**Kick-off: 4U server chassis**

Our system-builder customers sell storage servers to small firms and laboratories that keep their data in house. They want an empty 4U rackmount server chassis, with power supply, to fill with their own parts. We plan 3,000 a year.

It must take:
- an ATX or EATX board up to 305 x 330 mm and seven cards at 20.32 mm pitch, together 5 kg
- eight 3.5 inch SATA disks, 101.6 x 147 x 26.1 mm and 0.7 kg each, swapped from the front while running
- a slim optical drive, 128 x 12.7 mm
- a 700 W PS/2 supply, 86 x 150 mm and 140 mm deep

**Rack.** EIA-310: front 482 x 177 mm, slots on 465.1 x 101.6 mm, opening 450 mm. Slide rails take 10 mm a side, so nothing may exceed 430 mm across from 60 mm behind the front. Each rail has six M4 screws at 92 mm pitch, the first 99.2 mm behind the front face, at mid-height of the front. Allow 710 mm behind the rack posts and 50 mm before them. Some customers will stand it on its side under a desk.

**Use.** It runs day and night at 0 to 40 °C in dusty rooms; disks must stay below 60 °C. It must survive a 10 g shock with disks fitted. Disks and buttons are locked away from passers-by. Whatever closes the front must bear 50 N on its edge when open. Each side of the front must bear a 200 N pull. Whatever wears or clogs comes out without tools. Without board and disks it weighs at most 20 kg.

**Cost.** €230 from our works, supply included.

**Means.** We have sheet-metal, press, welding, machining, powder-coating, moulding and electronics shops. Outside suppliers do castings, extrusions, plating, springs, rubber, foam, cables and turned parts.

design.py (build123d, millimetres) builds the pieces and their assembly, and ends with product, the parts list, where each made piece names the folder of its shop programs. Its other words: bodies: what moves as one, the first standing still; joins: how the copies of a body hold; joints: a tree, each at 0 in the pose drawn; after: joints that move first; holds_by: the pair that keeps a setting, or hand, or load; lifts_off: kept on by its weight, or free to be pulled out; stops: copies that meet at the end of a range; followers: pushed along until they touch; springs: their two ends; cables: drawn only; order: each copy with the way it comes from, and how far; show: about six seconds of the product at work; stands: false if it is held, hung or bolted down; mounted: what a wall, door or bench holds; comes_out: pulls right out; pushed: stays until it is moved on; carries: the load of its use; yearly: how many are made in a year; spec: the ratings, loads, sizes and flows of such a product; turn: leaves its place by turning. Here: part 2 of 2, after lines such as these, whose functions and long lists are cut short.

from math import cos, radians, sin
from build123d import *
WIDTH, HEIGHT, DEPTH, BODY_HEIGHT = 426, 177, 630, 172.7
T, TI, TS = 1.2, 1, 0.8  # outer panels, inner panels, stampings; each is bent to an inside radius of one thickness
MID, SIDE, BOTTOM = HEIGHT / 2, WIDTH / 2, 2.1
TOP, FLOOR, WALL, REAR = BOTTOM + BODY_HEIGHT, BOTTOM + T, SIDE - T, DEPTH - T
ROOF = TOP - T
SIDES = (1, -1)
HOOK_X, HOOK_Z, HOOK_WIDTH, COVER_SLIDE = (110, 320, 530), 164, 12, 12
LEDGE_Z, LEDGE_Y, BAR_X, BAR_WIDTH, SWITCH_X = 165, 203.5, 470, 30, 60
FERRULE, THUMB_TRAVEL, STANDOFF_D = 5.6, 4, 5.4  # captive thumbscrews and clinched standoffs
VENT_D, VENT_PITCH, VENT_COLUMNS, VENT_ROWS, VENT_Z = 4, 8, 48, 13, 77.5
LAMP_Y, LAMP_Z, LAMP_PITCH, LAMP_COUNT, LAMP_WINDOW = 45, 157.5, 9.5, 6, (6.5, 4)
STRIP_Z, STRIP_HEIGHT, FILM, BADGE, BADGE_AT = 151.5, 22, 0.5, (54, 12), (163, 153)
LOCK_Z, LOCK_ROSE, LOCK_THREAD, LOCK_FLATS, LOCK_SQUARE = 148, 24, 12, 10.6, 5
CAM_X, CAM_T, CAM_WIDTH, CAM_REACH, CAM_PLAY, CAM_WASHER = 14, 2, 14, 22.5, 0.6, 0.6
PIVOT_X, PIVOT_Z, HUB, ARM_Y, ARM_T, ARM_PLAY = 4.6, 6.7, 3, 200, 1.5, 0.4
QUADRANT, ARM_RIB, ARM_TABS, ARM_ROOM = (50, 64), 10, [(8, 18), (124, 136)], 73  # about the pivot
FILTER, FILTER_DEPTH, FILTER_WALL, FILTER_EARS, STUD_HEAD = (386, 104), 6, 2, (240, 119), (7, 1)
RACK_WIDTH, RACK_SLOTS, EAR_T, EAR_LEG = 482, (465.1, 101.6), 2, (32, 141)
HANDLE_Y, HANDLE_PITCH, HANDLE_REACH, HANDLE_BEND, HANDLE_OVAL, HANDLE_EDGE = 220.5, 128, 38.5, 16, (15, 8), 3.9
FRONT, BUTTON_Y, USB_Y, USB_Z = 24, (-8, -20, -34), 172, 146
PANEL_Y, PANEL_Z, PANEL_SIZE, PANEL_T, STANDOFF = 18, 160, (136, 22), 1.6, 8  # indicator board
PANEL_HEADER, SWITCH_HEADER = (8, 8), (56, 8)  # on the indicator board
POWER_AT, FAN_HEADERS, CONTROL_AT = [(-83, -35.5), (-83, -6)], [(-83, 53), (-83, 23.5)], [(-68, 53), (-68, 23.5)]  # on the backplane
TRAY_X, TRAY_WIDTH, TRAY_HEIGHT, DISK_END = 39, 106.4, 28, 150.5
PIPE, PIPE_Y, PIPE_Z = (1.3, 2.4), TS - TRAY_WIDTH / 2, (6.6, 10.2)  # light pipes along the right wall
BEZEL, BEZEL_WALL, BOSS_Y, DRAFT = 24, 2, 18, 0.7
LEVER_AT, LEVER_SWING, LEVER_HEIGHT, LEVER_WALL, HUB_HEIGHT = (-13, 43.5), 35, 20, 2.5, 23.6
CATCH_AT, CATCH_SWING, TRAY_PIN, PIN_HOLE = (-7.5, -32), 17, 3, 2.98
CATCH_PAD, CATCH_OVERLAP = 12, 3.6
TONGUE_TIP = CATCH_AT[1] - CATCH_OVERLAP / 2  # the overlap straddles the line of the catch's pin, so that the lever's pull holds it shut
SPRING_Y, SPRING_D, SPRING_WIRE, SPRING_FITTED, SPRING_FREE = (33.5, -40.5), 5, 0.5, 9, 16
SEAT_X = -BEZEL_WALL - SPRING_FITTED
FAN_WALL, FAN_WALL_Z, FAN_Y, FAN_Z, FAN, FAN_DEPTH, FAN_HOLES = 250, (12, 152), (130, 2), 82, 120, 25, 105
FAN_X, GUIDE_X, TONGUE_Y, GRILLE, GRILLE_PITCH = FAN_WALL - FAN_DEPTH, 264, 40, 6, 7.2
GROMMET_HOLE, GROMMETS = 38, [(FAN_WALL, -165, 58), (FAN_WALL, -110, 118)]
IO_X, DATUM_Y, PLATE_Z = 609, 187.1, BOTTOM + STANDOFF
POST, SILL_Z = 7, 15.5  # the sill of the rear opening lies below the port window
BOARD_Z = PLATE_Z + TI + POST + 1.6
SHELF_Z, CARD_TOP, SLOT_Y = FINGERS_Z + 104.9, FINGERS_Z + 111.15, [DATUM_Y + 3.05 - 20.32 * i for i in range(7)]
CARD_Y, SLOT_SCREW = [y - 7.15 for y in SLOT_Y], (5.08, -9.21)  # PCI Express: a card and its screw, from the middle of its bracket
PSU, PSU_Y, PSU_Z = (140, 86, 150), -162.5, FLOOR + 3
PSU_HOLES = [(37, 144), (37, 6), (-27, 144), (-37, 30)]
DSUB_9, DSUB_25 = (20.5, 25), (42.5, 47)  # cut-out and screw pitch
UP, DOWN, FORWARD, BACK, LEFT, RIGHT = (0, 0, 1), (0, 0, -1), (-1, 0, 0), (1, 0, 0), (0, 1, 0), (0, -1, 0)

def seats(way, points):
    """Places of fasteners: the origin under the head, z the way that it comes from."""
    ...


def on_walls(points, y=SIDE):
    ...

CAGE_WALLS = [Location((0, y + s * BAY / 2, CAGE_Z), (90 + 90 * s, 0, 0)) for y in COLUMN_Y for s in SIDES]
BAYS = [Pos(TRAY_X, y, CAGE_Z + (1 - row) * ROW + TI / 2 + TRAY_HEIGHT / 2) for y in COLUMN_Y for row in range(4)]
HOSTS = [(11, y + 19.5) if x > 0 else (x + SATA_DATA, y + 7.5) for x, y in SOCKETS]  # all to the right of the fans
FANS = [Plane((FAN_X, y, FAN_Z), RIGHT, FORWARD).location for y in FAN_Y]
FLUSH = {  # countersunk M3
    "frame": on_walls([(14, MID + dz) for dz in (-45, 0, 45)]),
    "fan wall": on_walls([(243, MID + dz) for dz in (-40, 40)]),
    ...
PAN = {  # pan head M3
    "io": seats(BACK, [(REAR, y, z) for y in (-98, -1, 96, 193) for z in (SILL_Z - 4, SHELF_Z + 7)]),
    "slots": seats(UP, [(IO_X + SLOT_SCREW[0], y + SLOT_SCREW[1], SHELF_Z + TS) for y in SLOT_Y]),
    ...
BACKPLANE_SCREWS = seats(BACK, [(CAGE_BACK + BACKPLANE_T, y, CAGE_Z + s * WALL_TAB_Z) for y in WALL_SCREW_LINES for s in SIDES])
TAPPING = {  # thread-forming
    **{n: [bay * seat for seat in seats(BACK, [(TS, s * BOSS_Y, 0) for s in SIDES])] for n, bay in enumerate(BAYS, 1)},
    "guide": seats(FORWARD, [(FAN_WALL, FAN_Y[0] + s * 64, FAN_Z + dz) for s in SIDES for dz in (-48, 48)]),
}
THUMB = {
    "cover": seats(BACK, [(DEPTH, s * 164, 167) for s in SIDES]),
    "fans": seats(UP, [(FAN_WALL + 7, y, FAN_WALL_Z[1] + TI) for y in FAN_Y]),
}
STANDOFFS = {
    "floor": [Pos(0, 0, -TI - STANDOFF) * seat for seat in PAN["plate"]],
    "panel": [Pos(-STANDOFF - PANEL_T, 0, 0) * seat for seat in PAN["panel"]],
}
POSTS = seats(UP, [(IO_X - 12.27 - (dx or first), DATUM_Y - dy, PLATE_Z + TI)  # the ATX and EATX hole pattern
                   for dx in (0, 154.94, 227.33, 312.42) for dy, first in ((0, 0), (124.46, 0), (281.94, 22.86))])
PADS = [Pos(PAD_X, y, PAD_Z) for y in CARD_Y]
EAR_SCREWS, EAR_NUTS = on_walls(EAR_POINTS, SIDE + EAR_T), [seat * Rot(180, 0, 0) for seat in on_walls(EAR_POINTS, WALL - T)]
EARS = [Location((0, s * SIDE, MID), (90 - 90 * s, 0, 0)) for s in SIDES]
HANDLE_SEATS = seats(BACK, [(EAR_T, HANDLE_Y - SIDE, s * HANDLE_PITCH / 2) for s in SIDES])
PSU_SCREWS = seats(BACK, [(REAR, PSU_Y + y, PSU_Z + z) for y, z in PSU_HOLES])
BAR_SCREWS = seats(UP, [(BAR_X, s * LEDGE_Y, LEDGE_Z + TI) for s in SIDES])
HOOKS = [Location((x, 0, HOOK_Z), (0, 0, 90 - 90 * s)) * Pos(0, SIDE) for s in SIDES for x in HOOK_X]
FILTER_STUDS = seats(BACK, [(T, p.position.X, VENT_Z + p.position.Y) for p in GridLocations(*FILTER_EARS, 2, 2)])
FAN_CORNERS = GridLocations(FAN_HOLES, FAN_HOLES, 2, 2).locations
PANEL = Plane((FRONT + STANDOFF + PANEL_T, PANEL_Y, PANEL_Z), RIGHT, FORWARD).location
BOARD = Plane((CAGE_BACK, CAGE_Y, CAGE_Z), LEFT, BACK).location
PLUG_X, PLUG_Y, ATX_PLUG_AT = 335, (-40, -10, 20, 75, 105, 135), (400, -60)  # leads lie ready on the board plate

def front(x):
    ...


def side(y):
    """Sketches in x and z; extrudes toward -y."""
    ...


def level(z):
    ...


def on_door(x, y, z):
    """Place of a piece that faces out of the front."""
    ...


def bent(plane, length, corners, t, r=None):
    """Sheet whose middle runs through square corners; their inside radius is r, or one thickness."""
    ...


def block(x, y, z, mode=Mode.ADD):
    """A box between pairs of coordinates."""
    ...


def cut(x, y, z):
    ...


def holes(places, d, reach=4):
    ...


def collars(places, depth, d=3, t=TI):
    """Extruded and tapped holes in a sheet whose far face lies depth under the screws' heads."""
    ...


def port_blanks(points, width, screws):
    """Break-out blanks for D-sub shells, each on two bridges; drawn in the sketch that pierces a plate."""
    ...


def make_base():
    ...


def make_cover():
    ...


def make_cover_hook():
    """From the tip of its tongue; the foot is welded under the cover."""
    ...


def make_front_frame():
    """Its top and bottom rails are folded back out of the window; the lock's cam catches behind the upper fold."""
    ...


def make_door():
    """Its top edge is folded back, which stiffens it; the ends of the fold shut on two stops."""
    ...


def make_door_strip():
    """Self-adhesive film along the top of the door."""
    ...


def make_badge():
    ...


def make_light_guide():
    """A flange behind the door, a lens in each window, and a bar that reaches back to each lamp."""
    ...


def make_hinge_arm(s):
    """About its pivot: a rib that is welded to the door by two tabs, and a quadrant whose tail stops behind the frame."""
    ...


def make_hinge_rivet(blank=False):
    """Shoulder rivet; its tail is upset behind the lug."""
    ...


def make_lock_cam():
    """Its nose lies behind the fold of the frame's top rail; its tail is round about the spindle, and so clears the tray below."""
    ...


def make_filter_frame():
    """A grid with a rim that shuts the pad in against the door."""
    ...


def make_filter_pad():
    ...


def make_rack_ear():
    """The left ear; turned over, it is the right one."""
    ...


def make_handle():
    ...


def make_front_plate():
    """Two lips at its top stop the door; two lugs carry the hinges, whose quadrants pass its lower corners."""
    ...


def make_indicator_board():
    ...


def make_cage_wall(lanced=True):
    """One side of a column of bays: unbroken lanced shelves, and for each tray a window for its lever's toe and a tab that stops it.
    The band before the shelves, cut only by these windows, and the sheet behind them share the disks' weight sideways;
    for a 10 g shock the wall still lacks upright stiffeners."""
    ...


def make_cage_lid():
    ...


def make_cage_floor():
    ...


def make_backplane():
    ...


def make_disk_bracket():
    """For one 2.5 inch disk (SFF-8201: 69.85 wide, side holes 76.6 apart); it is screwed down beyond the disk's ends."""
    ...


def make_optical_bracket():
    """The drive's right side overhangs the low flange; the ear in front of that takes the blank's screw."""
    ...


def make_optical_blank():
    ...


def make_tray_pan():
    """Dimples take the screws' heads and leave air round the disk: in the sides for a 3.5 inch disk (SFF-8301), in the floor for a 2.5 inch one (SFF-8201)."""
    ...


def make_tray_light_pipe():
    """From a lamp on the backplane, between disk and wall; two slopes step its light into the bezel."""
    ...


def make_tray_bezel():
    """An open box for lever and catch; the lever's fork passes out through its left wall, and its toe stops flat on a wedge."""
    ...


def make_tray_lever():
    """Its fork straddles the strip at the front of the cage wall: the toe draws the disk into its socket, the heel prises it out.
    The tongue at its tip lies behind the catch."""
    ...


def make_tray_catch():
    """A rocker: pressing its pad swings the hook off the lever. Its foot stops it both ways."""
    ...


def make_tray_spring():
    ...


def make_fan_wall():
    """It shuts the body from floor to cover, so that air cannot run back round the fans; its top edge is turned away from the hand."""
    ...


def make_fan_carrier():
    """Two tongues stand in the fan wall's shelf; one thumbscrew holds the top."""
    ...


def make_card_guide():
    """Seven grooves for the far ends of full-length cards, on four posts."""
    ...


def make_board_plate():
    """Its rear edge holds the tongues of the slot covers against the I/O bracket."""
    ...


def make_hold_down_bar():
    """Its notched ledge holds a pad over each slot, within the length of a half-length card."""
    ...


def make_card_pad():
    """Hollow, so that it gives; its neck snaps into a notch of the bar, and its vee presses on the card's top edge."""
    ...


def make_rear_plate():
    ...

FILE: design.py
def make_io_bracket():
    """A recessed pan; the slot covers' tabs lie on its top shelf."""
    x, lap, low, z = IO_X + TI / 2, REAR - 1.5 * TI, FLOOR + 3, SHELF_Z - TI / 2
    with BuildPart() as bracket:
        bent(side(203), 310, [(lap, z + 13), (lap, z), (x, z), (x, low), (lap, low), (lap, SILL_Z)], TI)
        bent(level(22), SHELF_Z - 26.5, [(REAR - TI, 205), (x, 205), (x, -109.5), (REAR - TI, -109.5)], TI)
        with BuildSketch(front(IO_X)):
            with Locations((DATUM_Y - 131.98 - 158.75 / 2, BOARD_Z - 3.81 + 44.45 / 2)):
                Rectangle(158.75, 44.45)
            with Locations([(y, SHELF_Z - 55) for y in SLOT_Y]):
                Rectangle(12.1, 90)
            with Locations((-55, 92)):  # vent for a 60 mm fan, holes on 50
                with PolarLocations(22, 16):
                    SlotOverall(13, 4.5)
                with GridLocations(50, 50, 2, 2):
                    Circle(2.25)
            port_blanks([(y, z) for y in (2, 38) for z in (72, 108)], *DSUB_9)
            port_blanks([(20, 90)], *DSUB_25)
        extrude(amount=TI, mode=Mode.SUBTRACT)
        collars(PAN["io"], 2 * TI)
        collars(PAN["slots"], TS + TI)
        holes(FLUSH["rear foot"], 4, 6)  # room for the screws' tips
    return bracket.part


def make_slot_cover():
    """PCI bracket: 18.42 wide, 120 from its tab to its tip."""
    with BuildPart() as cover:
        bent(side(6.37), 15.58, [(-TS / 2, -4), (-TS / 2, TS / 2), (2, TS / 2)], TS)
        with BuildSketch(front(-TS)):
            half = [(5.1, -120), (5.1, -113), (9.21, -109), (9.21, -TS)]
            Polygon(*half, *[(-y, z) for y, z in reversed(half)], align=None)
            with Locations((0, -55)), GridLocations(5.2, 5.2, 2, 16):
                Rectangle(3.6, 3.6, mode=Mode.SUBTRACT)
        extrude(amount=TS)
        with BuildSketch():
            Polygon((TS, -12.4), (10.6, -12.4), (10.6, 6.37), (TS, 6.37), align=None)
            with Locations((SLOT_SCREW[0], SLOT_SCREW[1] - 3)):
                SlotCenterToCenter(6, 4, rotation=90, mode=Mode.SUBTRACT)
        extrude(amount=TS)
    return cover.part


def turned(*steps):
    """Bought round parts: (diameter, from, to) along z."""
    add([Solid.make_cylinder(d / 2, abs(b - a), level(min(a, b))) for d, a, b in steps])


def cross_recess(z, size):
    for a, b in ((size, size / 4), (size / 4, size)):
        cut((-a / 2, a / 2), (-b / 2, b / 2), (z - size / 2, z))


def make_pan_screw(d, length, head, height):
    with BuildPart() as screw:
        turned((d, -length, 0), (head, 0, height))
        fillet(screw.edges().sort_by(Axis.Z)[-1], height / 2)
        cross_recess(height, d)
    return screw.part


def make_cap_screw():
    """Its narrow head passes inside the rack's 450 opening."""
    with BuildPart() as screw:
        turned((4, -10, 0), (7, 0, 4))
        with BuildSketch(level(4)):
            RegularPolygon(1.5, 6, major_radius=False)
        extrude(amount=-2, mode=Mode.SUBTRACT)
    return screw.part


def make_flush_screw():
    with BuildPart() as screw:
        turned((3, -5, 0))
        Cone(2.1, 3, 0.9, align=(Align.CENTER, Align.CENTER, Align.MAX))
        cross_recess(0, 2.8)
    return screw.part


def make_thumbscrew():
    """Its neck slides in the lip of its ferrule, which the thread cannot pass."""
    with BuildPart() as screw:
        turned((3, -5, 0), (2.2, 0, 5), (11, 5, 12))
        chamfer(screw.edges().sort_by(Axis.Z)[-1], 0.8)
        with Locations((0, 0, 8.5)), PolarLocations(5.5, 18):
            Box(0.6, 0.6, 7, rotation=(0, 0, 45), mode=Mode.SUBTRACT)
        cross_recess(12, 5)
    return screw.part


def make_knurled_screw(d, length, height):
    """For fingers; its recess is for a screw that sticks."""
    with BuildPart() as screw:
        turned((d, -length, 0), (10, 0, height))
        chamfer(screw.edges().sort_by(Axis.Z)[-1], 0.8)
        with Locations((0, 0, height / 2)), PolarLocations(5, 18):
            Box(0.6, 0.6, height, rotation=(0, 0, 45), mode=Mode.SUBTRACT)
        cross_recess(height, 4)
    return screw.part


def make_ferrule():
    with BuildPart() as ferrule:
        turned((FERRULE, -0.9, 0), (8, 0, 5))
        Hole(1.2)
        holes([Pos()], 3.2, THUMB_TRAVEL)
    return ferrule.part


def make_board_post():
    """Its face carries the earth pad round a motherboard's 3.96 hole."""
    with BuildPart() as post:
        with BuildSketch():
            RegularPolygon(3, 6, major_radius=False)
        extrude(amount=POST)
        turned((3, -5, 0))
        holes([Pos(0, 0, POST)], 3, 5.5)
    return post.part


def make_round(bore, *steps):
    with BuildPart() as part:
        turned(*steps)
        if bore:
            Hole(bore / 2)
    return part.part


def make_nut(d, flats, height):
    with BuildPart() as nut:
        with BuildSketch():
            RegularPolygon(flats / 2, 6, major_radius=False)
            Circle(d / 2, mode=Mode.SUBTRACT)
        extrude(amount=height)
    return nut.part


def make_lock_body():
    with BuildPart() as body:
        turned((LOCK_THREAD, 0.5 - CAM_X, 0))
        for s in SIDES:
            cut((s * LOCK_FLATS / 2, s * LOCK_THREAD), (-LOCK_THREAD, LOCK_THREAD), (-CAM_X, 0))
        turned((LOCK_ROSE, 0, 4.5))
        chamfer(body.edges().sort_by(Axis.Z)[-1], 1)
        Hole(4.05)
    return body.part


def make_lock_knob():
    with BuildPart() as knob:
        with BuildSketch(front(0)) as wing:
            Polygon((17.5, 4.6), (17.5, 8.5), (6, 13.5), (-6, 13.5), (-17.5, 8.5), (-17.5, 4.6), align=None)
            fillet(wing.vertices().group_by(Axis.Y)[1], 2)
        extrude(amount=5, both=True)
        with BuildSketch():
            Polygon((2.5, 17.5), (-2.5, 17.5), (-5, 0), (-2.5, -17.5), (2.5, -17.5), (5, 0), align=None)
        extrude(amount=14, mode=Mode.INTERSECT)
        with BuildSketch(Plane.XZ):
            Polygon((0, -CAM_X), (4, -CAM_X), (4, 4.6), (10, 4.6), (9.5, 7), (7.5, 8), (7, 14), (5, 14), (5, 13.5), (4.4, 13.5),
                    (4.4, 14), (0, 14), align=None)
        revolve(axis=Axis.Z)
        half = LOCK_SQUARE / 2
        block((-half, half), (-half, half), (0.1 - CAM_X - CAM_T, -CAM_X))
        cut((-0.7, 0.7), (-3, 3), (6, 14))  # keyway
        holes([Pos(0, 0, -CAM_X)], 3, 6)
    return knob.part


def make_fan_frame():
    with BuildPart() as frame:
        with BuildSketch():
            RectangleRounded(FAN, FAN, 5)
            Circle(FAN / 2 - 2, mode=Mode.SUBTRACT)
            with Locations(FAN_CORNERS):
                Circle(2.15, mode=Mode.SUBTRACT)
        extrude(amount=-FAN_DEPTH)
        with BuildSketch(level(-FAN_DEPTH)):
            Circle(21)
            Rectangle(FAN - 2, 4, rotation=45)
            Rectangle(FAN - 2, 4, rotation=-45)
        extrude(amount=3)
        turned((10, -FAN_DEPTH, -6))
    return frame.part


def make_fan_rotor():
    with BuildPart() as rotor:
        turned((42, -21, -2))
        with Locations((0, 0, -11.5)), PolarLocations(36, 7):
            Box(38, 26, 1.2, rotation=(40, 0, 0))
        holes([Pos(0, 0, -FAN_DEPTH)], 10.1, FAN_DEPTH - 6)
    return rotor.part


def make_fan_guard():
    """Wire rings on a wire cross, with an eye at each screw; gaps of 4 keep fingertips from the blades (ISO 13857)."""
    with BuildPart() as guard:
        with BuildSketch():
            for angle in (45, -45):
                Rectangle(FAN_HOLES * 2 ** 0.5, 1.6, rotation=angle)
            with Locations(FAN_CORNERS):
                Circle(4.5)
                Circle(2.7, mode=Mode.SUBTRACT)
        extrude(amount=1.6)
        with BuildSketch(level(1.6)):
            for r in [57 - 5.6 * n for n in range(10)]:
                Circle(r + 0.8)
                Circle(r - 0.8, mode=Mode.SUBTRACT)
        extrude(amount=1.6)
    return guard.part


def make_power_supply():
    """From the lower middle of its rear face."""
    length, w, h = PSU
    with BuildPart() as supply:
        block((-length, 0), (-w / 2, w / 2), (0, h))
        with BuildSketch(front(0)):
            with Locations((0, 98)):
                for r in (37, 28, 19):
                    Circle(r)
                    Circle(r - 7, mode=Mode.SUBTRACT)
                Rectangle(w, 3, mode=Mode.SUBTRACT)
                Rectangle(3, w, mode=Mode.SUBTRACT)
            with Locations((-15, 30)):
                RectangleRounded(16.5, 24.5, 3)  # IEC C14 inlet
        extrude(amount=-12, mode=Mode.SUBTRACT)
        for y, z in ((-17, 23), (-17, 37), (-13, 30)):
            block((-12, -1), (y - 2, y + 2), (z - 1, z + 1))
        block((0, 4), (8, 22), (20, 40))  # rocker switch
        with BuildSketch(front(-length)), Locations((0, 98)), GridLocations(36, 8, 2, 11):
            SlotOverall(30, 4)
        extrude(amount=3, mode=Mode.SUBTRACT)
        add(Solid.make_cylinder(10, 6, front(-length - 6)).moved(Pos(0, 0, 28)))  # grommet of its leads
        holes(seats(BACK, [(0, y, z) for y, z in PSU_HOLES]), 3.5, 8)
    return supply.part


def make_usb_sockets():
    with BuildPart() as sockets:
        Box(56, 11, 6, align=(Align.CENTER, Align.CENTER, Align.MAX))
        Box(38, 11, 22, align=(Align.CENTER, Align.CENTER, Align.MAX))
        for x in (-8.5, 8.5):
            cut((x - 6.25, x + 6.25), (-2.55, 2.55), (-9, 0))
            block((x - 5.5, x + 5.5), (0.3, 2.1), (-9, -0.5))
        holes(GridLocations(48, 0, 2, 1), 3, 6)
    return sockets.part


def make_intrusion_switch():
    """The cover holds its plunger down."""
    with BuildPart() as switch:
        block((-6, 6), (-5, 5), (-T - 13, -T))
        turned((6, -T, 5), (3, 5, ROOF - LEDGE_Z))
        for x in (-3, 3):
            block((x - 0.3, x + 0.3), (-1.4, 1.4), (-T - 18, -T - 13))
    return switch.part


def make_plug(length, width, height):
    with BuildPart() as plug:
        Box(length, width, height, align=(Align.MIN, Align.CENTER, Align.MIN))
    return plug.part


def flat(table):
    return [place for places in table.values() for place in places]

if __name__ == "__main__":
    wall, pan, bezel, lever, catch = make_cage_wall(), make_tray_pan(), make_tray_bezel(), make_tray_lever(), make_tray_catch()
    spring, pin, slot_cover = make_tray_spring(), make_round(0, (TRAY_PIN, 0, TRAY_HEIGHT - 1)), make_slot_cover()
    ear, handle, rivet = make_rack_ear(), make_handle(), make_hinge_rivet()
    carrier, fan, rotor, guard = make_fan_carrier(), make_fan_frame(), make_fan_rotor(), make_fan_guard()
    flush, thumb, m3, tapping = make_flush_screw(), make_thumbscrew(), make_pan_screw(3, 5, 5.6, 2.4), make_pan_screw(2.9, 9.5, 5.5, 2.4)
    m3_short, m4, cap = make_pan_screw(3, 4, 5.6, 2.4), make_pan_screw(4, 8, 8, 3.1), make_cap_screw()
    grommet = make_round(30, (44, -3, 0), (GROMMET_HOLE, 0, TI), (GROMMET_HOLE + 2, TI, TI + 3))
    fan_screw, psu_screw, bar_screw = make_pan_screw(5, 12, 8, 2.6), make_knurled_screw(3.5, 6.35, 7), make_knurled_screw(3, 5, 5.5)
    standoff, clinch = make_round(3, (STANDOFF_D, 0, STANDOFF)), make_round(4, (5.4, -0.9, 0), (7.9, 0, 2))
    hook, stud, knurled = make_cover_hook(), make_round(0, (STUD_HEAD[0], 0, STUD_HEAD[1]), (3, 0, 12)), make_round(3, (6, 0, 3.9), (12, 3.9, 6.9))
    pipe, pad, post, ferrule = make_tray_light_pipe(), make_card_pad(), make_board_post(), make_ferrule()
    assembly = Compound(children=[
        Location() * make_base(),  # Base-1
        Location() * make_cover(),  # Cover-1
        *[place * hook for place in HOOKS],  # Cover hook
        Location() * make_front_frame(),  # Front frame-1

        Location() * make_front_plate(),  # Front plate-1
        Location() * make_door(),  # Door-1
        on_door(0, 0, STRIP_Z) * make_door_strip(),  # Door strip-1
        on_door(-FILM, *BADGE_AT) * make_badge(),  # Badge-1
        on_door(T, LAMP_Y, LAMP_Z) * make_light_guide(),  # Light guide-1
        on_door(T + FILTER_DEPTH, 0, VENT_Z) * make_filter_frame(),  # Filter frame-1
        on_door(T + FILTER_DEPTH - FILTER_WALL, 0, VENT_Z) * make_filter_pad(),  # Filter pad-1
        *[place * stud for place in FILTER_STUDS],  # Filter stud
        *[Pos(FILTER_DEPTH, 0, 0) * place * knurled for place in FILTER_STUDS],  # Filter nut
        Pos(PIVOT_X, ARM_Y, PIVOT_Z) * make_hinge_arm(1),  # Left hinge arm-1
        Pos(PIVOT_X, -ARM_Y, PIVOT_Z) * make_hinge_arm(-1),  # Right hinge arm-1
        *[place * rivet for place in on_walls([(PIVOT_X, PIVOT_Z)], ARM_Y - ARM_PLAY)],  # Hinge rivet
        on_door(0, 0, LOCK_Z) * make_lock_body(),  # Lock body-1
        on_door(0, 0, LOCK_Z) * make_lock_knob(),  # Lock knob-1
        on_door(T + 3, 0, LOCK_Z) * make_nut(LOCK_THREAD, 15, 3),  # Lock nut-1
        Pos(CAM_X, 0, LOCK_Z) * make_lock_cam(),  # Lock cam-1
        on_door(CAM_X + CAM_T + CAM_WASHER, 0, LOCK_Z) * make_round(3.1, (8, 0, CAM_WASHER)),  # Cam washer-1
        *[place * ear for place in EARS],  # Rack ear
        *[Pos(0, s * HANDLE_Y, MID) * handle for s in SIDES],  # Handle
        *[place * seat * cap for place in EARS for seat in HANDLE_SEATS],  # Handle screw
        *[place * m4 for place in EAR_SCREWS],  # Ear screw
        *[place * clinch for place in EAR_NUTS],  # Ear nut
        PANEL * make_indicator_board(),  # Indicator board-1
        on_door(FRONT + T, USB_Y, USB_Z) * make_usb_sockets(),  # USB sockets-1
        Pos(SWITCH_X, LEDGE_Y, LEDGE_Z) * make_intrusion_switch(),  # Intrusion switch-1
        Pos(SWITCH_X, LEDGE_Y, LEDGE_Z) * make_nut(6, 10, 3),  # Switch nut-1
        *[place * wall for place in CAGE_WALLS],  # Cage wall
        Location() * make_cage_lid(),  # Cage lid-1
        Location() * make_cage_floor(),  # Cage floor-1
        BOARD * make_backplane(),  # Backplane-1
        *[place * m3_short for place in BACKPLANE_SCREWS],  # Backplane screw
        Location() * make_disk_bracket(),  # Disk bracket-1
        Location() * make_optical_bracket(),  # Optical bracket-1
        Location() * make_optical_blank(),  # Optical blank-1
        *[bay * pan for bay in BAYS],  # Tray pan
        *[bay * bezel for bay in BAYS],  # Tray bezel
        *[bay * lever for bay in BAYS],  # Tray lever
        *[bay * catch for bay in BAYS],  # Tray catch
        *[bay * Pos(*at, (1 - TRAY_HEIGHT) / 2) * pin for bay in BAYS for at in (LEVER_AT, CATCH_AT)],  # Tray pin
        *[bay * on_door(-BEZEL_WALL, y, 0) * spring for bay in BAYS for y in SPRING_Y],  # Tray spring
        *[bay * Pos(0, 0, z) * pipe for bay in BAYS for z in PIPE_Z],  # Tray light pipe
        Location() * make_fan_wall(),  # Fan wall-1
        *[place * grommet for place in seats(BACK, GROMMETS)],  # Grommet
        Location() * make_card_guide(),  # Card guide-1
        *[place * carrier for place in FANS],  # Fan carrier
        *[place * fan for place in FANS],  # Fan
        *[place * rotor for place in FANS],  # Fan rotor
        *[place * Pos(0, 0, TI) * guard for place in FANS],  # Fan guard
        *[place * corner * Pos(0, 0, TI + 1.6) * fan_screw for place in FANS for corner in FAN_CORNERS],  # Fan screw
        Location() * make_board_plate(),  # Board plate-1
        *[place * post for place in POSTS],  # Board post
        Location() * make_hold_down_bar(),  # Hold-down bar-1
        *[place * pad for place in PADS],  # Card pad
        *[place * bar_screw for place in BAR_SCREWS],  # Bar screw
        Location() * make_rear_plate(),  # Rear plate-1
        Location() * make_io_bracket(),  # IO bracket-1
        *[Pos(IO_X, y, SHELF_Z) * slot_cover for y in SLOT_Y],  # Slot cover
        Pos(REAR - TI, PSU_Y, PSU_Z) * make_power_supply(),  # Power supply-1
        Pos(*ATX_PLUG_AT, PLATE_Z + TI) * make_plug(20, 52, 10),  # ATX plug-1
        *[Pos(PLUG_X, y, PLATE_Z + TI) * make_plug(14, 26, 5) for y in PLUG_Y],  # Header plug
        *[place * psu_screw for place in PSU_SCREWS],  # Supply screw
        *[place * thumb for place in flat(THUMB)],  # Thumbscrew
        *[place * ferrule for place in flat(THUMB)],  # Thumbscrew ferrule
        *[place * standoff for place in flat(STANDOFFS)],  # Standoff
        *[place * flush for place in flat(FLUSH)],  # Flush screw
        *[place * m3 for place in flat(PAN)],  # Pan screw
        *[place * tapping for place in flat(TAPPING)],  # Tapping screw
    ])


def made(name, material, finish, **more):
    return {name: {"folder": name.lower().replace(" ", "_").replace("-", "_"), "material": material, "finish": finish, **more}}


def bought(name, what, finish, material="steel", **more):
    return {name: {"bought": what, "finish": finish, "material": material, **more}}


def thread(male, d, pitch, start, end):
    return {"male": male, "d": d, "pitch": pitch, "from": start, "to": end}


def shank(d, pitch, top, tip):
    return [thread(True, d, pitch, (0, 0, top), (0, 0, tip))]


def copies(piece, *numbers):
    return [f"{piece}-{n}" for n in numbers]


def named(piece, table, *keys):
    """The copies that stand at these entries of a table of seats, each with its seat."""
    every = [(key, seat) for key, places in table.items() for seat in places]
    return {f"{piece}-{n}": seat for n, (key, seat) in enumerate(every, 1) if key in keys}


def put(names, way, travel=30, **more):
    return {"put": [names] if isinstance(names, str) else list(names), "from": way, "travel": travel, **more}


def drive(fasteners, sense=1):
    """One step for the fasteners that come from each side."""
    ways = {}
    for name, seat in fasteners.items():
        ways.setdefault(tuple(round(sense * v) for v in seat.z_axis.direction), []).append(name)
    return [put(names, way, 14) for way, names in ways.items()]


def flush_screws(*keys):
    return drive(named("Flush screw", FLUSH, *keys))


def pan_screws(*keys):
    return drive(named("Pan screw", PAN, *keys))


def group(name, first, *steps):
    return {"group": name, "steps": [{"put": [first]}, *steps]}


def numbered(piece, places):
    return named(piece, {0: places}, 0)


def cable(d, colour, *stations):
    return {"d": d, "finish": f"{colour} PVC", "through": [["chassis", list(at), way] for at, way in stations]}


def to_plug(n, grommet, dy, dz):
    """Through a grommet, off its middle, to a plug on the board plate."""
    return (Vector(GROMMETS[grommet]) + (0, dy, dz), BACK), ((300, PLUG_Y[n] - 20 + dy, 50), DOWN), ((PLUG_X, PLUG_Y[n] + dy, PLATE_Z + 4), BACK)


def point(place, *xyz):
    return list((place * Pos(*xyz)).position)


GALVANISED, PAINT, ZINC, BLACK = "galvanised steel DX51D", "light grey paint", "zinc steel", "black plastic"
TRAYS = list(enumerate(BAYS, 1))
LEADS_X, UNSCREWED = REAR - TI - PSU[0] - 6, 360 * THUMB_TRAVEL / 0.5
CAM_SCREW = list(named("Pan screw", PAN, "cam"))

product = {
    "name": "4U rackmount server chassis",
    "yearly": 3000,
    "pieces": {
        **made("Base", GALVANISED, PAINT), **made("Cover", "steel DC01", PAINT), **made("Cover hook", "steel DC01", PAINT),
        **made("Front frame", "steel DC01", PAINT), **made("Door", "steel DC01", PAINT),
        **made("Left hinge arm", "steel HC260LA", PAINT), **made("Right hinge arm", "steel HC260LA", PAINT),
        **made("Rack ear", "steel DC01", PAINT), **made("Handle", "mild steel S235", "chrome"),
        **made("Hinge rivet", "cold-heading steel C10C", ZINC, set=True), **made("Lock cam", "steel DC01", ZINC),
        **made("Door strip", "PC", "light grey plastic"), **made("Badge", "aluminium 5052-H32", "aluminium"),
        **made("Light guide", "PC", "clear"), **made("Filter frame", "ABS V0", BLACK), **made("Filter pad", "foam", "black foam"),
        **made("Indicator board", "FR4", "green plastic"), **made("Backplane", "FR4", "green plastic"),
        **made("Tray bezel", "PBT-GF30 V0", BLACK), **made("Tray lever", "PBT-GF30 V0", "dark grey plastic"),
        **made("Tray catch", "PC-ABS V0", "#2f5fa8 plastic"), **made("Tray spring", "stainless steel 304", "stainless steel"),
        **made("Tray light pipe", "PC", "clear"), **made("Card guide", "ABS V0", BLACK), **made("Card pad", "rubber EPDM", "black rubber"),
        **{key: value for name in ("Front plate", "Cage wall", "Cage lid", "Cage floor", "Disk bracket", "Optical bracket", "Optical blank",
                                   "Tray pan", "Fan wall", "Fan carrier", "Board plate", "Hold-down bar", "Rear plate", "IO bracket", "Slot cover")
           for key, value in made(name, GALVANISED, ZINC).items()},
        **{name: {"bought": size} for name, size in {
            "Pan screw": "ISO7045 M3x5", "Ear screw": "ISO7045 M4x8", "Handle screw": "ISO4762 M4x10", "Tapping screw": "TAPPING 2.9x9.5",
            "Ear nut": "CLINCH M4", "Filter nut": "DIN466 M3", "Switch nut": "ISO4035 M6x0.75",
            "Backplane screw": "ISO7045 M3x4"}.items()},
        **bought("Cam washer", "serrated locking washer M3, 8 x 0.6", ZINC),
        **bought("Grommet", "push-in open grommet for a 38 mm hole", "black rubber", "rubber"),
        **bought("Tray pin", "hinge pin 3 x 27, knurled at one end", ZINC),
        **bought("Flush screw", "undercut countersunk screw M3 x 5, head 6 x 0.9, cross recess", ZINC, threads=shank(3, 0.5, -0.9, -5)),
        **bought("Thumbscrew", "self-clinching captive panel screw M3, knurled", "blackened steel", threads=shank(3, 0.5, 0, -5)),
        **bought("Thumbscrew ferrule", "self-clinching captive panel screw M3, knurled", "blackened steel"),
        **bought("Standoff", "self-clinching standoff M3 x 8, barrel 5.4", ZINC, threads=[thread(False, 3, 0.5, (0, 0, STANDOFF), (0, 0, 0))]),
        **bought("Board post", "hexagon spacer M3 x 7, male and female, 6 across flats", "brass", "brass",
                 threads=[*shank(3, 0.5, 0, -5), thread(False, 3, 0.5, (0, 0, POST), (0, 0, POST - 5.5))]),
        **bought("Fan screw", "thread-forming fan screw 5 x 12", ZINC, threads=shank(5, -1.6, 0, -12)),
        **bought("Supply screw", "knurled thumbscrew 6-32 UNC x 1/4, head 10 x 7", ZINC, threads=shank(3.5, 0.794, 0, -6.35)),
        **bought("Bar screw", "knurled thumbscrew M3 x 5, head 10 x 5.5", ZINC, threads=shank(3, 0.5, 0, -5)),
        **bought("Filter stud", "projection weld screw M3 x 11", "steel", threads=shank(3, 0.5, 12, 2)),
        **bought("Lock body", "wing-knob cam lock M12, quarter turn with detent, keyed", "chrome", "zinc", threads=shank(LOCK_THREAD, 1, 0, 0.5 - CAM_X)),
        **bought("Lock knob", "wing-knob cam lock M12, quarter turn with detent, keyed", "chrome", "zinc",
                 threads=[thread(False, 3, 0.5, (0, 0, 0.1 - CAM_X - CAM_T), (0, 0, 6 - CAM_X))]),
        **bought("Lock nut", "panel nut M12 x 1", ZINC, threads=[thread(False, LOCK_THREAD, 1, (0, 0, 0), (0, 0, 3))]),
        **bought("Fan", "fan 120 x 25, 12 V 17 W, PWM, 150 CFM", BLACK, "PBT", grams=140),
        **bought("Fan rotor", "fan 120 x 25, 12 V 17 W, PWM, 150 CFM", BLACK, "PBT", grams=60),
        **bought("Fan guard", "wire finger guard 120 mm, gaps of 4 mm at most", "chrome"),
        **bought("Power supply", "PS/2 ATX power supply 100-240 V 700 W with earthed inlet, switch, fuse and fan", ZINC, grams=1900,
                 threads=[thread(False, 3.5, 0.794, (0, y, z), (-8, y, z)) for y, z in PSU_HOLES]),
        **bought("USB sockets", "panel lead with two USB 3.0 type A sockets", "blue plastic", "PVC",
                 threads=[thread(False, 3, 0.5, (x, 0, 0), (x, 0, -6)) for x in (-24, 24)]),
        **bought("ATX plug", "24-pin ATX plug on the supply's lead", "white plastic", "PA6"),
        **bought("Header plug", "motherboard header plug on its lead", BLACK, "PA6"),
        **bought("Intrusion switch", "plunger switch 30 V 0.1 A, 5 mm travel, bush M6 x 0.75", BLACK, "PBT",
                 threads=shank(6, 0.75, 5, -T)),
    },
    "bodies": {
        "chassis": ["Base-1"],
        "cover": ["Cover-1", *numbered("Cover hook", HOOKS), *named("Thumbscrew ferrule", THUMB, "cover")],
        **{f"thumbscrew {n}": [f"Thumbscrew-{n}"] for n in (1, 2)},
        "door": ["Door-1", "Door strip-1", "Badge-1", "Light guide-1", "Filter frame-1", "Filter pad-1", "Left hinge arm-1", "Right hinge arm-1",
                 "Lock body-1", "Lock nut-1", *numbered("Filter stud", FILTER_STUDS), *numbered("Filter nut", FILTER_STUDS)],
        "knob": ["Lock knob-1", "Lock cam-1", "Cam washer-1", *CAM_SCREW],
        **{f"tray {n}": [f"Tray pan-{n}", f"Tray bezel-{n}", *copies("Tray pin", 2 * n - 1, 2 * n), *copies("Tray spring", 2 * n - 1, 2 * n),
                         *copies("Tray light pipe", 2 * n - 1, 2 * n), *named("Tapping screw", TAPPING, n)] for n, bay in TRAYS},
        **{f"{part} {n}": [f"Tray {part}-{n}"] for n, bay in TRAYS for part in ("lever", "catch")},
        **{f"rotor {n}": [f"Fan rotor-{n}"] for n in (1, 2)},
    },
    "joins": [
        *[[name, "Cover-1", "weld"] for name in numbered("Cover hook", HOOKS)],  # spot welds
        *[[name, "Door-1", "weld"] for name in numbered("Filter stud", FILTER_STUDS)],  # projection welds
        *[[f"{hand} hinge arm-1", "Door-1", "weld"] for hand in ("Left", "Right")],  # spot welds
        *[[name, "Board plate-1", "rests"] for name in ("ATX plug-1", *numbered("Header plug", PLUG_Y))],
        ["Door strip-1", "Door-1", "glue"], ["Badge-1", "Door strip-1", "glue"], ["Light guide-1", "Door-1", "glue"],
        *[[name, "Front plate-1", "stake"] for name in copies("Hinge rivet", 1, 2)],
        *[[name, f"Tray pan-{n}", "glue"] for n, bay in TRAYS for name in copies("Tray light pipe", 2 * n - 1, 2 * n)],  # transfer tape
        *[[name, "Hold-down bar-1", "snap"] for name in numbered("Card pad", PADS)],
        # Nuts, ferrules and standoffs are self-clinching: the sheet flows into a groove under their serrated heads
        *[[name, "Front frame-1", "press"] for name in numbered("Ear nut", EAR_NUTS)],
        *[[name, sheet, "press"] for key, sheet in (("floor", "Base-1"), ("panel", "Front plate-1")) for name in named("Standoff", STANDOFFS, key)],
        *[[f"Thumbscrew ferrule-{n}", sheet, "press"] for n, sheet in enumerate(("Cover-1", "Cover-1", "Fan carrier-1", "Fan carrier-2"), 1)],
        *[[name, f"Tray bezel-{n}", "press"] for n, bay in TRAYS for name in copies("Tray pin", 2 * n - 1, 2 * n)],
    ],

    "joints": [
        {"name": "door", "type": "hinge", "on": "chassis", "moves": "door", "at": (PIVOT_X, 0, PIVOT_Z), "axis": RIGHT, "range": [0, 90],
         "after": {"knob": 90}, "holds_by": "hand"},  # it rests on a stop at each end; shut, the cam locks it
        {"name": "knob", "type": "hinge", "on": "door", "moves": "knob", "at": (0, 0, LOCK_Z), "axis": BACK, "range": [0, 90],
         "holds_by": ["Lock knob-1", "Lock body-1"]},
        # At the end of its slide the cover is lifted off; the fan carriers then lift out, each after its thumbscrew
        {"name": "cover", "type": "slide", "on": "chassis", "moves": "cover", "at": (DEPTH / 2, 0, TOP), "axis": BACK, "range": [0, COVER_SLIDE],
         "after": {"thumbscrew 1": UNSCREWED, "thumbscrew 2": UNSCREWED}, "lifts_off": True},
        *[{"name": f"thumbscrew {n}", "type": "screw", "on": "cover", "moves": f"thumbscrew {n}", "at": list(seat.position), "axis": BACK,
           "pitch": 0.5, "range": [0, UNSCREWED]} for n, seat in enumerate(THUMB["cover"], 1)],
        *[joint for n, bay in TRAYS for joint in (
            {"name": f"tray {n}", "type": "slide", "on": "chassis", "moves": f"tray {n}", "at": point(bay, 0, 0, 0), "axis": FORWARD,
             "range": [0, 170], "comes_out": True, "after": {"knob": 90, "door": 90, f"catch {n}": CATCH_SWING, f"lever {n}": LEVER_SWING}},
            {"name": f"lever {n}", "type": "hinge", "on": f"tray {n}", "moves": f"lever {n}", "at": point(bay, *LEVER_AT, 0), "axis": DOWN,
             "range": [0, LEVER_SWING], "after": {"knob": 90, "door": 90, f"catch {n}": CATCH_SWING},
             "holds_by": [f"Tray catch-{n}", f"Tray lever-{n}"]},
            {"name": f"catch {n}", "type": "hinge", "on": f"tray {n}", "moves": f"catch {n}", "at": point(bay, *CATCH_AT, 0), "axis": UP,
             "range": [0, CATCH_SWING]})],
        *[{"name": f"fan {n}", "type": "hinge", "on": "chassis", "moves": f"rotor {n}", "at": point(fan, 0, 0, 0), "axis": BACK}
          for n, fan in enumerate(FANS, 1)],
    ],
    "followers": [{"joint": f"tray {n}", "between": [f"Tray lever-{n}", f"Cage wall-{1 if n <= 4 else 3}"], "pushed": True} for n, bay in TRAYS],
    "stops": [
        {"joint": "door", "at": 0, "between": ["Door-1", "Front plate-1"]},
        *[{"joint": "door", "at": 90, "between": [f"{hand} hinge arm-1", "Front frame-1"]} for hand in ("Left", "Right")],
        {"joint": "cover", "at": 0, "between": ["Cover-1", "Rear plate-1"]},
        {"joint": "cover", "at": COVER_SLIDE, "between": ["Cover hook-1", "Base-1"]},
        *[stop for n, bay in TRAYS for stop in (
            {"joint": f"tray {n}", "at": 0, "between": [f"Tray pan-{n}", f"Cage wall-{1 if n <= 4 else 3}"]},
            {"joint": f"lever {n}", "at": LEVER_SWING, "between": [f"Tray lever-{n}", f"Tray bezel-{n}"]},
            {"joint": f"catch {n}", "at": CATCH_SWING, "between": [f"Tray catch-{n}", f"Tray bezel-{n}"]})],
    ],

    "springs": [{"copy": f"Tray spring-{2 * n - 1 + i}", "from": [f"tray {n}", point(bay, -BEZEL_WALL, y, 0)], "to": [f"{part} {n}", point(bay, SEAT_X, y, 0)]}
                for n, bay in TRAYS for i, (part, y) in enumerate(zip(("lever", "catch"), SPRING_Y))],
    "cables": [
        *[cable(5, "black", ((LEADS_X, PSU_Y + 3 * s, PSU_Z + 32), FORWARD), (Vector(GROMMETS[0]) + (0, 0, -5 * s), FORWARD),
                (point(BOARD, *at, 12), FORWARD)) for s, at in zip(SIDES, POWER_AT)],
        cable(9, "black", ((LEADS_X, PSU_Y + 3, PSU_Z + 25), FORWARD), ((445, -110, 26), LEFT), ((ATX_PLUG_AT[0] + 20, ATX_PLUG_AT[1], PLATE_Z + 7), FORWARD)),
        cable(3, "black", ((FAN_X + 12, FAN_Y[0] - 40, FAN_Z - FAN / 2), RIGHT), ((FAN_X + 12, 50, 17), RIGHT), ((FAN_X + 12, -60, 17), RIGHT),
              ((FAN_X + 4, -130, 70), UP), (point(BOARD, *FAN_HEADERS[0], 8), FORWARD)),
        cable(3, "black", ((FAN_X + 12, FAN_Y[1] - FAN / 2, FAN_Z - 20), RIGHT), (point(BOARD, *FAN_HEADERS[1], 8), FORWARD)),
        *[cable(3, "black", (point(BOARD, *at, 8), BACK), *to_plug(2 + n, 1, -9 + 4 * n, 3)) for n, at in enumerate(CONTROL_AT)],
        *[cable(3, "red", (point(BOARD, *at, 8.5), BACK), *(to_plug(1, 1, 4 * n - 6, -6) if n < 4 else to_plug(0, 0, 4 * n - 22, 10)))
          for n, at in enumerate(HOSTS)],  # four data leads to each plug
        cable(4, "grey", (point(PANEL, *PANEL_HEADER, -8), BACK), ((205, -95, 168), BACK), *to_plug(4, 1, 1, 6)),
        cable(5, "blue", ((FRONT + T + 22, USB_Y, USB_Z), BACK), ((212, 100, 163), RIGHT), ((212, -70, 163), RIGHT), *to_plug(5, 1, 8, 3)),
        *[cable(1.2, colour, ((SWITCH_X + 3 * s, LEDGE_Y, LEDGE_Z - T - 18), DOWN), ((SWITCH_X + 3 * s, 120, 150), RIGHT), ((SWITCH_X - 6, 20, 163 - s), RIGHT),
                (point(PANEL, SWITCH_HEADER[0] + 1.27 * s, SWITCH_HEADER[1], -8), FORWARD)) for s, colour in zip(SIDES, ("red", "black"))],
    ],
    "order": [
        {"put": ["Base-1"]},
        *drive(named("Standoff", STANDOFFS, "floor"), -1),
        group("rear", "Rear plate-1", put("IO bracket-1", FORWARD), *pan_screws("io")),
        put("@rear", BACK), *flush_screws("rear", "rear foot"),
        group("board plate", "Board plate-1", *drive(numbered("Board post", POSTS))),
        {"put": ["@board plate"], "path": [(0, 0, 12), (-25, -12, 0), (0, 0, 170)]}, *pan_screws("plate"),
        put(numbered("Slot cover", SLOT_Y), UP, 175), *pan_screws("slots"),
        {"put": ["Power supply-1"], "path": [(-25, 0, 0), (0, 12, 0), (0, 0, 175)]}, *drive(numbered("Supply screw", PSU_SCREWS)),
        group("fan wall", "Fan wall-1", put(numbered("Grommet", GROMMETS), FORWARD), put("Card guide-1", BACK),
              *drive(named("Tapping screw", TAPPING, "guide"))),
        put("@fan wall", UP, 170), *flush_screws("fan wall"),
        *[step for n in (1, 2) for step in (
            group(f"fan {n}", f"Fan carrier-{n}", put([f"Thumbscrew ferrule-{n + 2}", f"Thumbscrew-{n + 2}"], UP),
                  put([f"Fan-{n}", f"Fan rotor-{n}"], BACK, 45), put(f"Fan guard-{n}", FORWARD),
                  put(copies("Fan screw", *range(4 * n - 3, 4 * n + 1)), FORWARD)),
            put(f"@fan {n}", UP, 170))],
        group("optical", "Optical bracket-1", put("Optical blank-1", FORWARD), *pan_screws("blank")),
        group("cage", "Cage floor-1", put(numbered("Cage wall", CAGE_WALLS), UP), *flush_screws("cage floor"), put("Cage lid-1", UP),
              *flush_screws("cage lid"), put("Backplane-1", BACK), *drive(numbered("Backplane screw", BACKPLANE_SCREWS)), put(["Disk bracket-1"], UP), put("@optical", UP),
              *pan_screws("disk", "optical")),
        {"put": ["@cage"], "path": [(0, 10, 0), (0, 0, 175)]}, *flush_screws("cage high", "cage low", "cage foot"),
        put("Intrusion switch-1", DOWN), put("Switch nut-1", UP),
        group("door", "Door-1", put(["Left hinge arm-1", "Right hinge arm-1", *numbered("Filter stud", FILTER_STUDS)], BACK),
              put("Door strip-1", FORWARD), put("Badge-1", FORWARD), put("Light guide-1", BACK),
              put(["Lock body-1", "Lock knob-1"], FORWARD), put("Lock nut-1", BACK), put("Lock cam-1", BACK), put("Cam washer-1", BACK), *pan_screws("cam"),
              put("Filter pad-1", BACK), put("Filter frame-1", BACK), put(numbered("Filter nut", FILTER_STUDS), BACK)),
        *[step for n, bay in TRAYS for step in (
            group(f"pan {n}", f"Tray pan-{n}", put(copies("Tray light pipe", 2 * n - 1, 2 * n), LEFT, 10)),
            group(f"tray {n}", f"Tray bezel-{n}", put(copies("Tray spring", 2 * n - 1, 2 * n), FORWARD),
                  put(f"Tray catch-{n}", FORWARD), put(f"Tray pin-{2 * n}", UP),
                  # The lever's tongue is slipped behind the pinned catch, and its eye is swung in onto the spring
                  {"put": [f"Tray lever-{n}"], "turn": {"at": point(bay, SEAT_X, TONGUE_TIP, 0), "axis": UP, "angle": 2.5},
                   "path": [(0, CATCH_OVERLAP + 1, 0), (-30, 0, 0)]}, put(f"Tray pin-{2 * n - 1}", UP),
                  put(f"@pan {n}", BACK), *drive(named("Tapping screw", TAPPING, n))))],
        put([f"@tray {n}" for n, bay in TRAYS], FORWARD, 200),  # in the shop last of all, through the open door and with open levers
        group("front", "Front plate-1", *drive(named("Standoff", STANDOFFS, "panel"), -1), put(["Indicator board-1", "USB sockets-1"], BACK),
              *pan_screws("panel", "usb"), put("@door", FORWARD, ARM_ROOM + 5),
              put("Hinge rivet-1", LEFT), put("Hinge rivet-2", RIGHT)),
        put("@front", FORWARD, 80), *flush_screws("front foot"),
        group("frame", "Front frame-1", *drive(numbered("Ear nut", EAR_NUTS))),
        put("@frame", FORWARD, 60), *flush_screws("frame"),
        put(["ATX plug-1", *numbered("Header plug", PLUG_Y)], UP, 170),
        group("bar", "Hold-down bar-1", put(numbered("Card pad", PADS), FORWARD)),
        put("@bar", UP, 60), *drive(numbered("Bar screw", BAR_SCREWS)),
        group("cover", "Cover-1", put(numbered("Cover hook", HOOKS), DOWN), *[put([f"Thumbscrew ferrule-{n}", f"Thumbscrew-{n}"], BACK) for n in (1, 2)]),
        {"put": ["@cover"], "path": [(COVER_SLIDE - 0.5, 0, 0), (0, 0, 40)]},
        *[step for n, way in ((1, LEFT), (2, RIGHT)) for step in (
            group(f"ear {n}", f"Rack ear-{n}", put(f"Handle-{n}", FORWARD), put(copies("Handle screw", 2 * n - 1, 2 * n), BACK)),
            put(f"@ear {n}", way))],
        *drive(numbered("Ear screw", EAR_SCREWS)),
    ],
    "show": [
        {"light": True, "seconds": 0.5},
        {"move": {"knob": 90, "fan 1": 360, "fan 2": 360}, "seconds": 0.7},
        {"move": {"door": 90, "fan 1": 1080, "fan 2": 1080}, "seconds": 1.4},
        {"move": {"catch 6": CATCH_SWING}, "seconds": 0.4},
        {"move": {"lever 6": LEVER_SWING}, "seconds": 0.6},
        {"move": {"tray 6": 130, "catch 6": 0, "fan 1": 1800, "fan 2": 1800}, "seconds": 1.4},
        {"move": {"tray 6": 6, "catch 6": CATCH_SWING, "fan 1": 2520, "fan 2": 2520}, "seconds": 1},
        {"move": {"lever 6": 0}, "seconds": 0.5},
        {"move": {"catch 6": 0}, "seconds": 0.2},
    ],
    "stands": False,
    "mounted": ["Base-1", "Rack ear-1", "Rack ear-2"],  # on the shelf and posts of a rack
    "carries": [{"on": ["Board plate-1"], "newtons": 50}, {"on": [f"Tray pan-{n}" for n, bay in TRAYS], "newtons": 56}],
    "spec": {"size": [684.5, RACK_WIDTH, HEIGHT], "volts": 230, "watts": 700,
             "loads": [{"on": "Handle-1", "newtons": 200, "way": FORWARD, "at": (-HANDLE_REACH, HANDLE_Y, MID)}]},
}
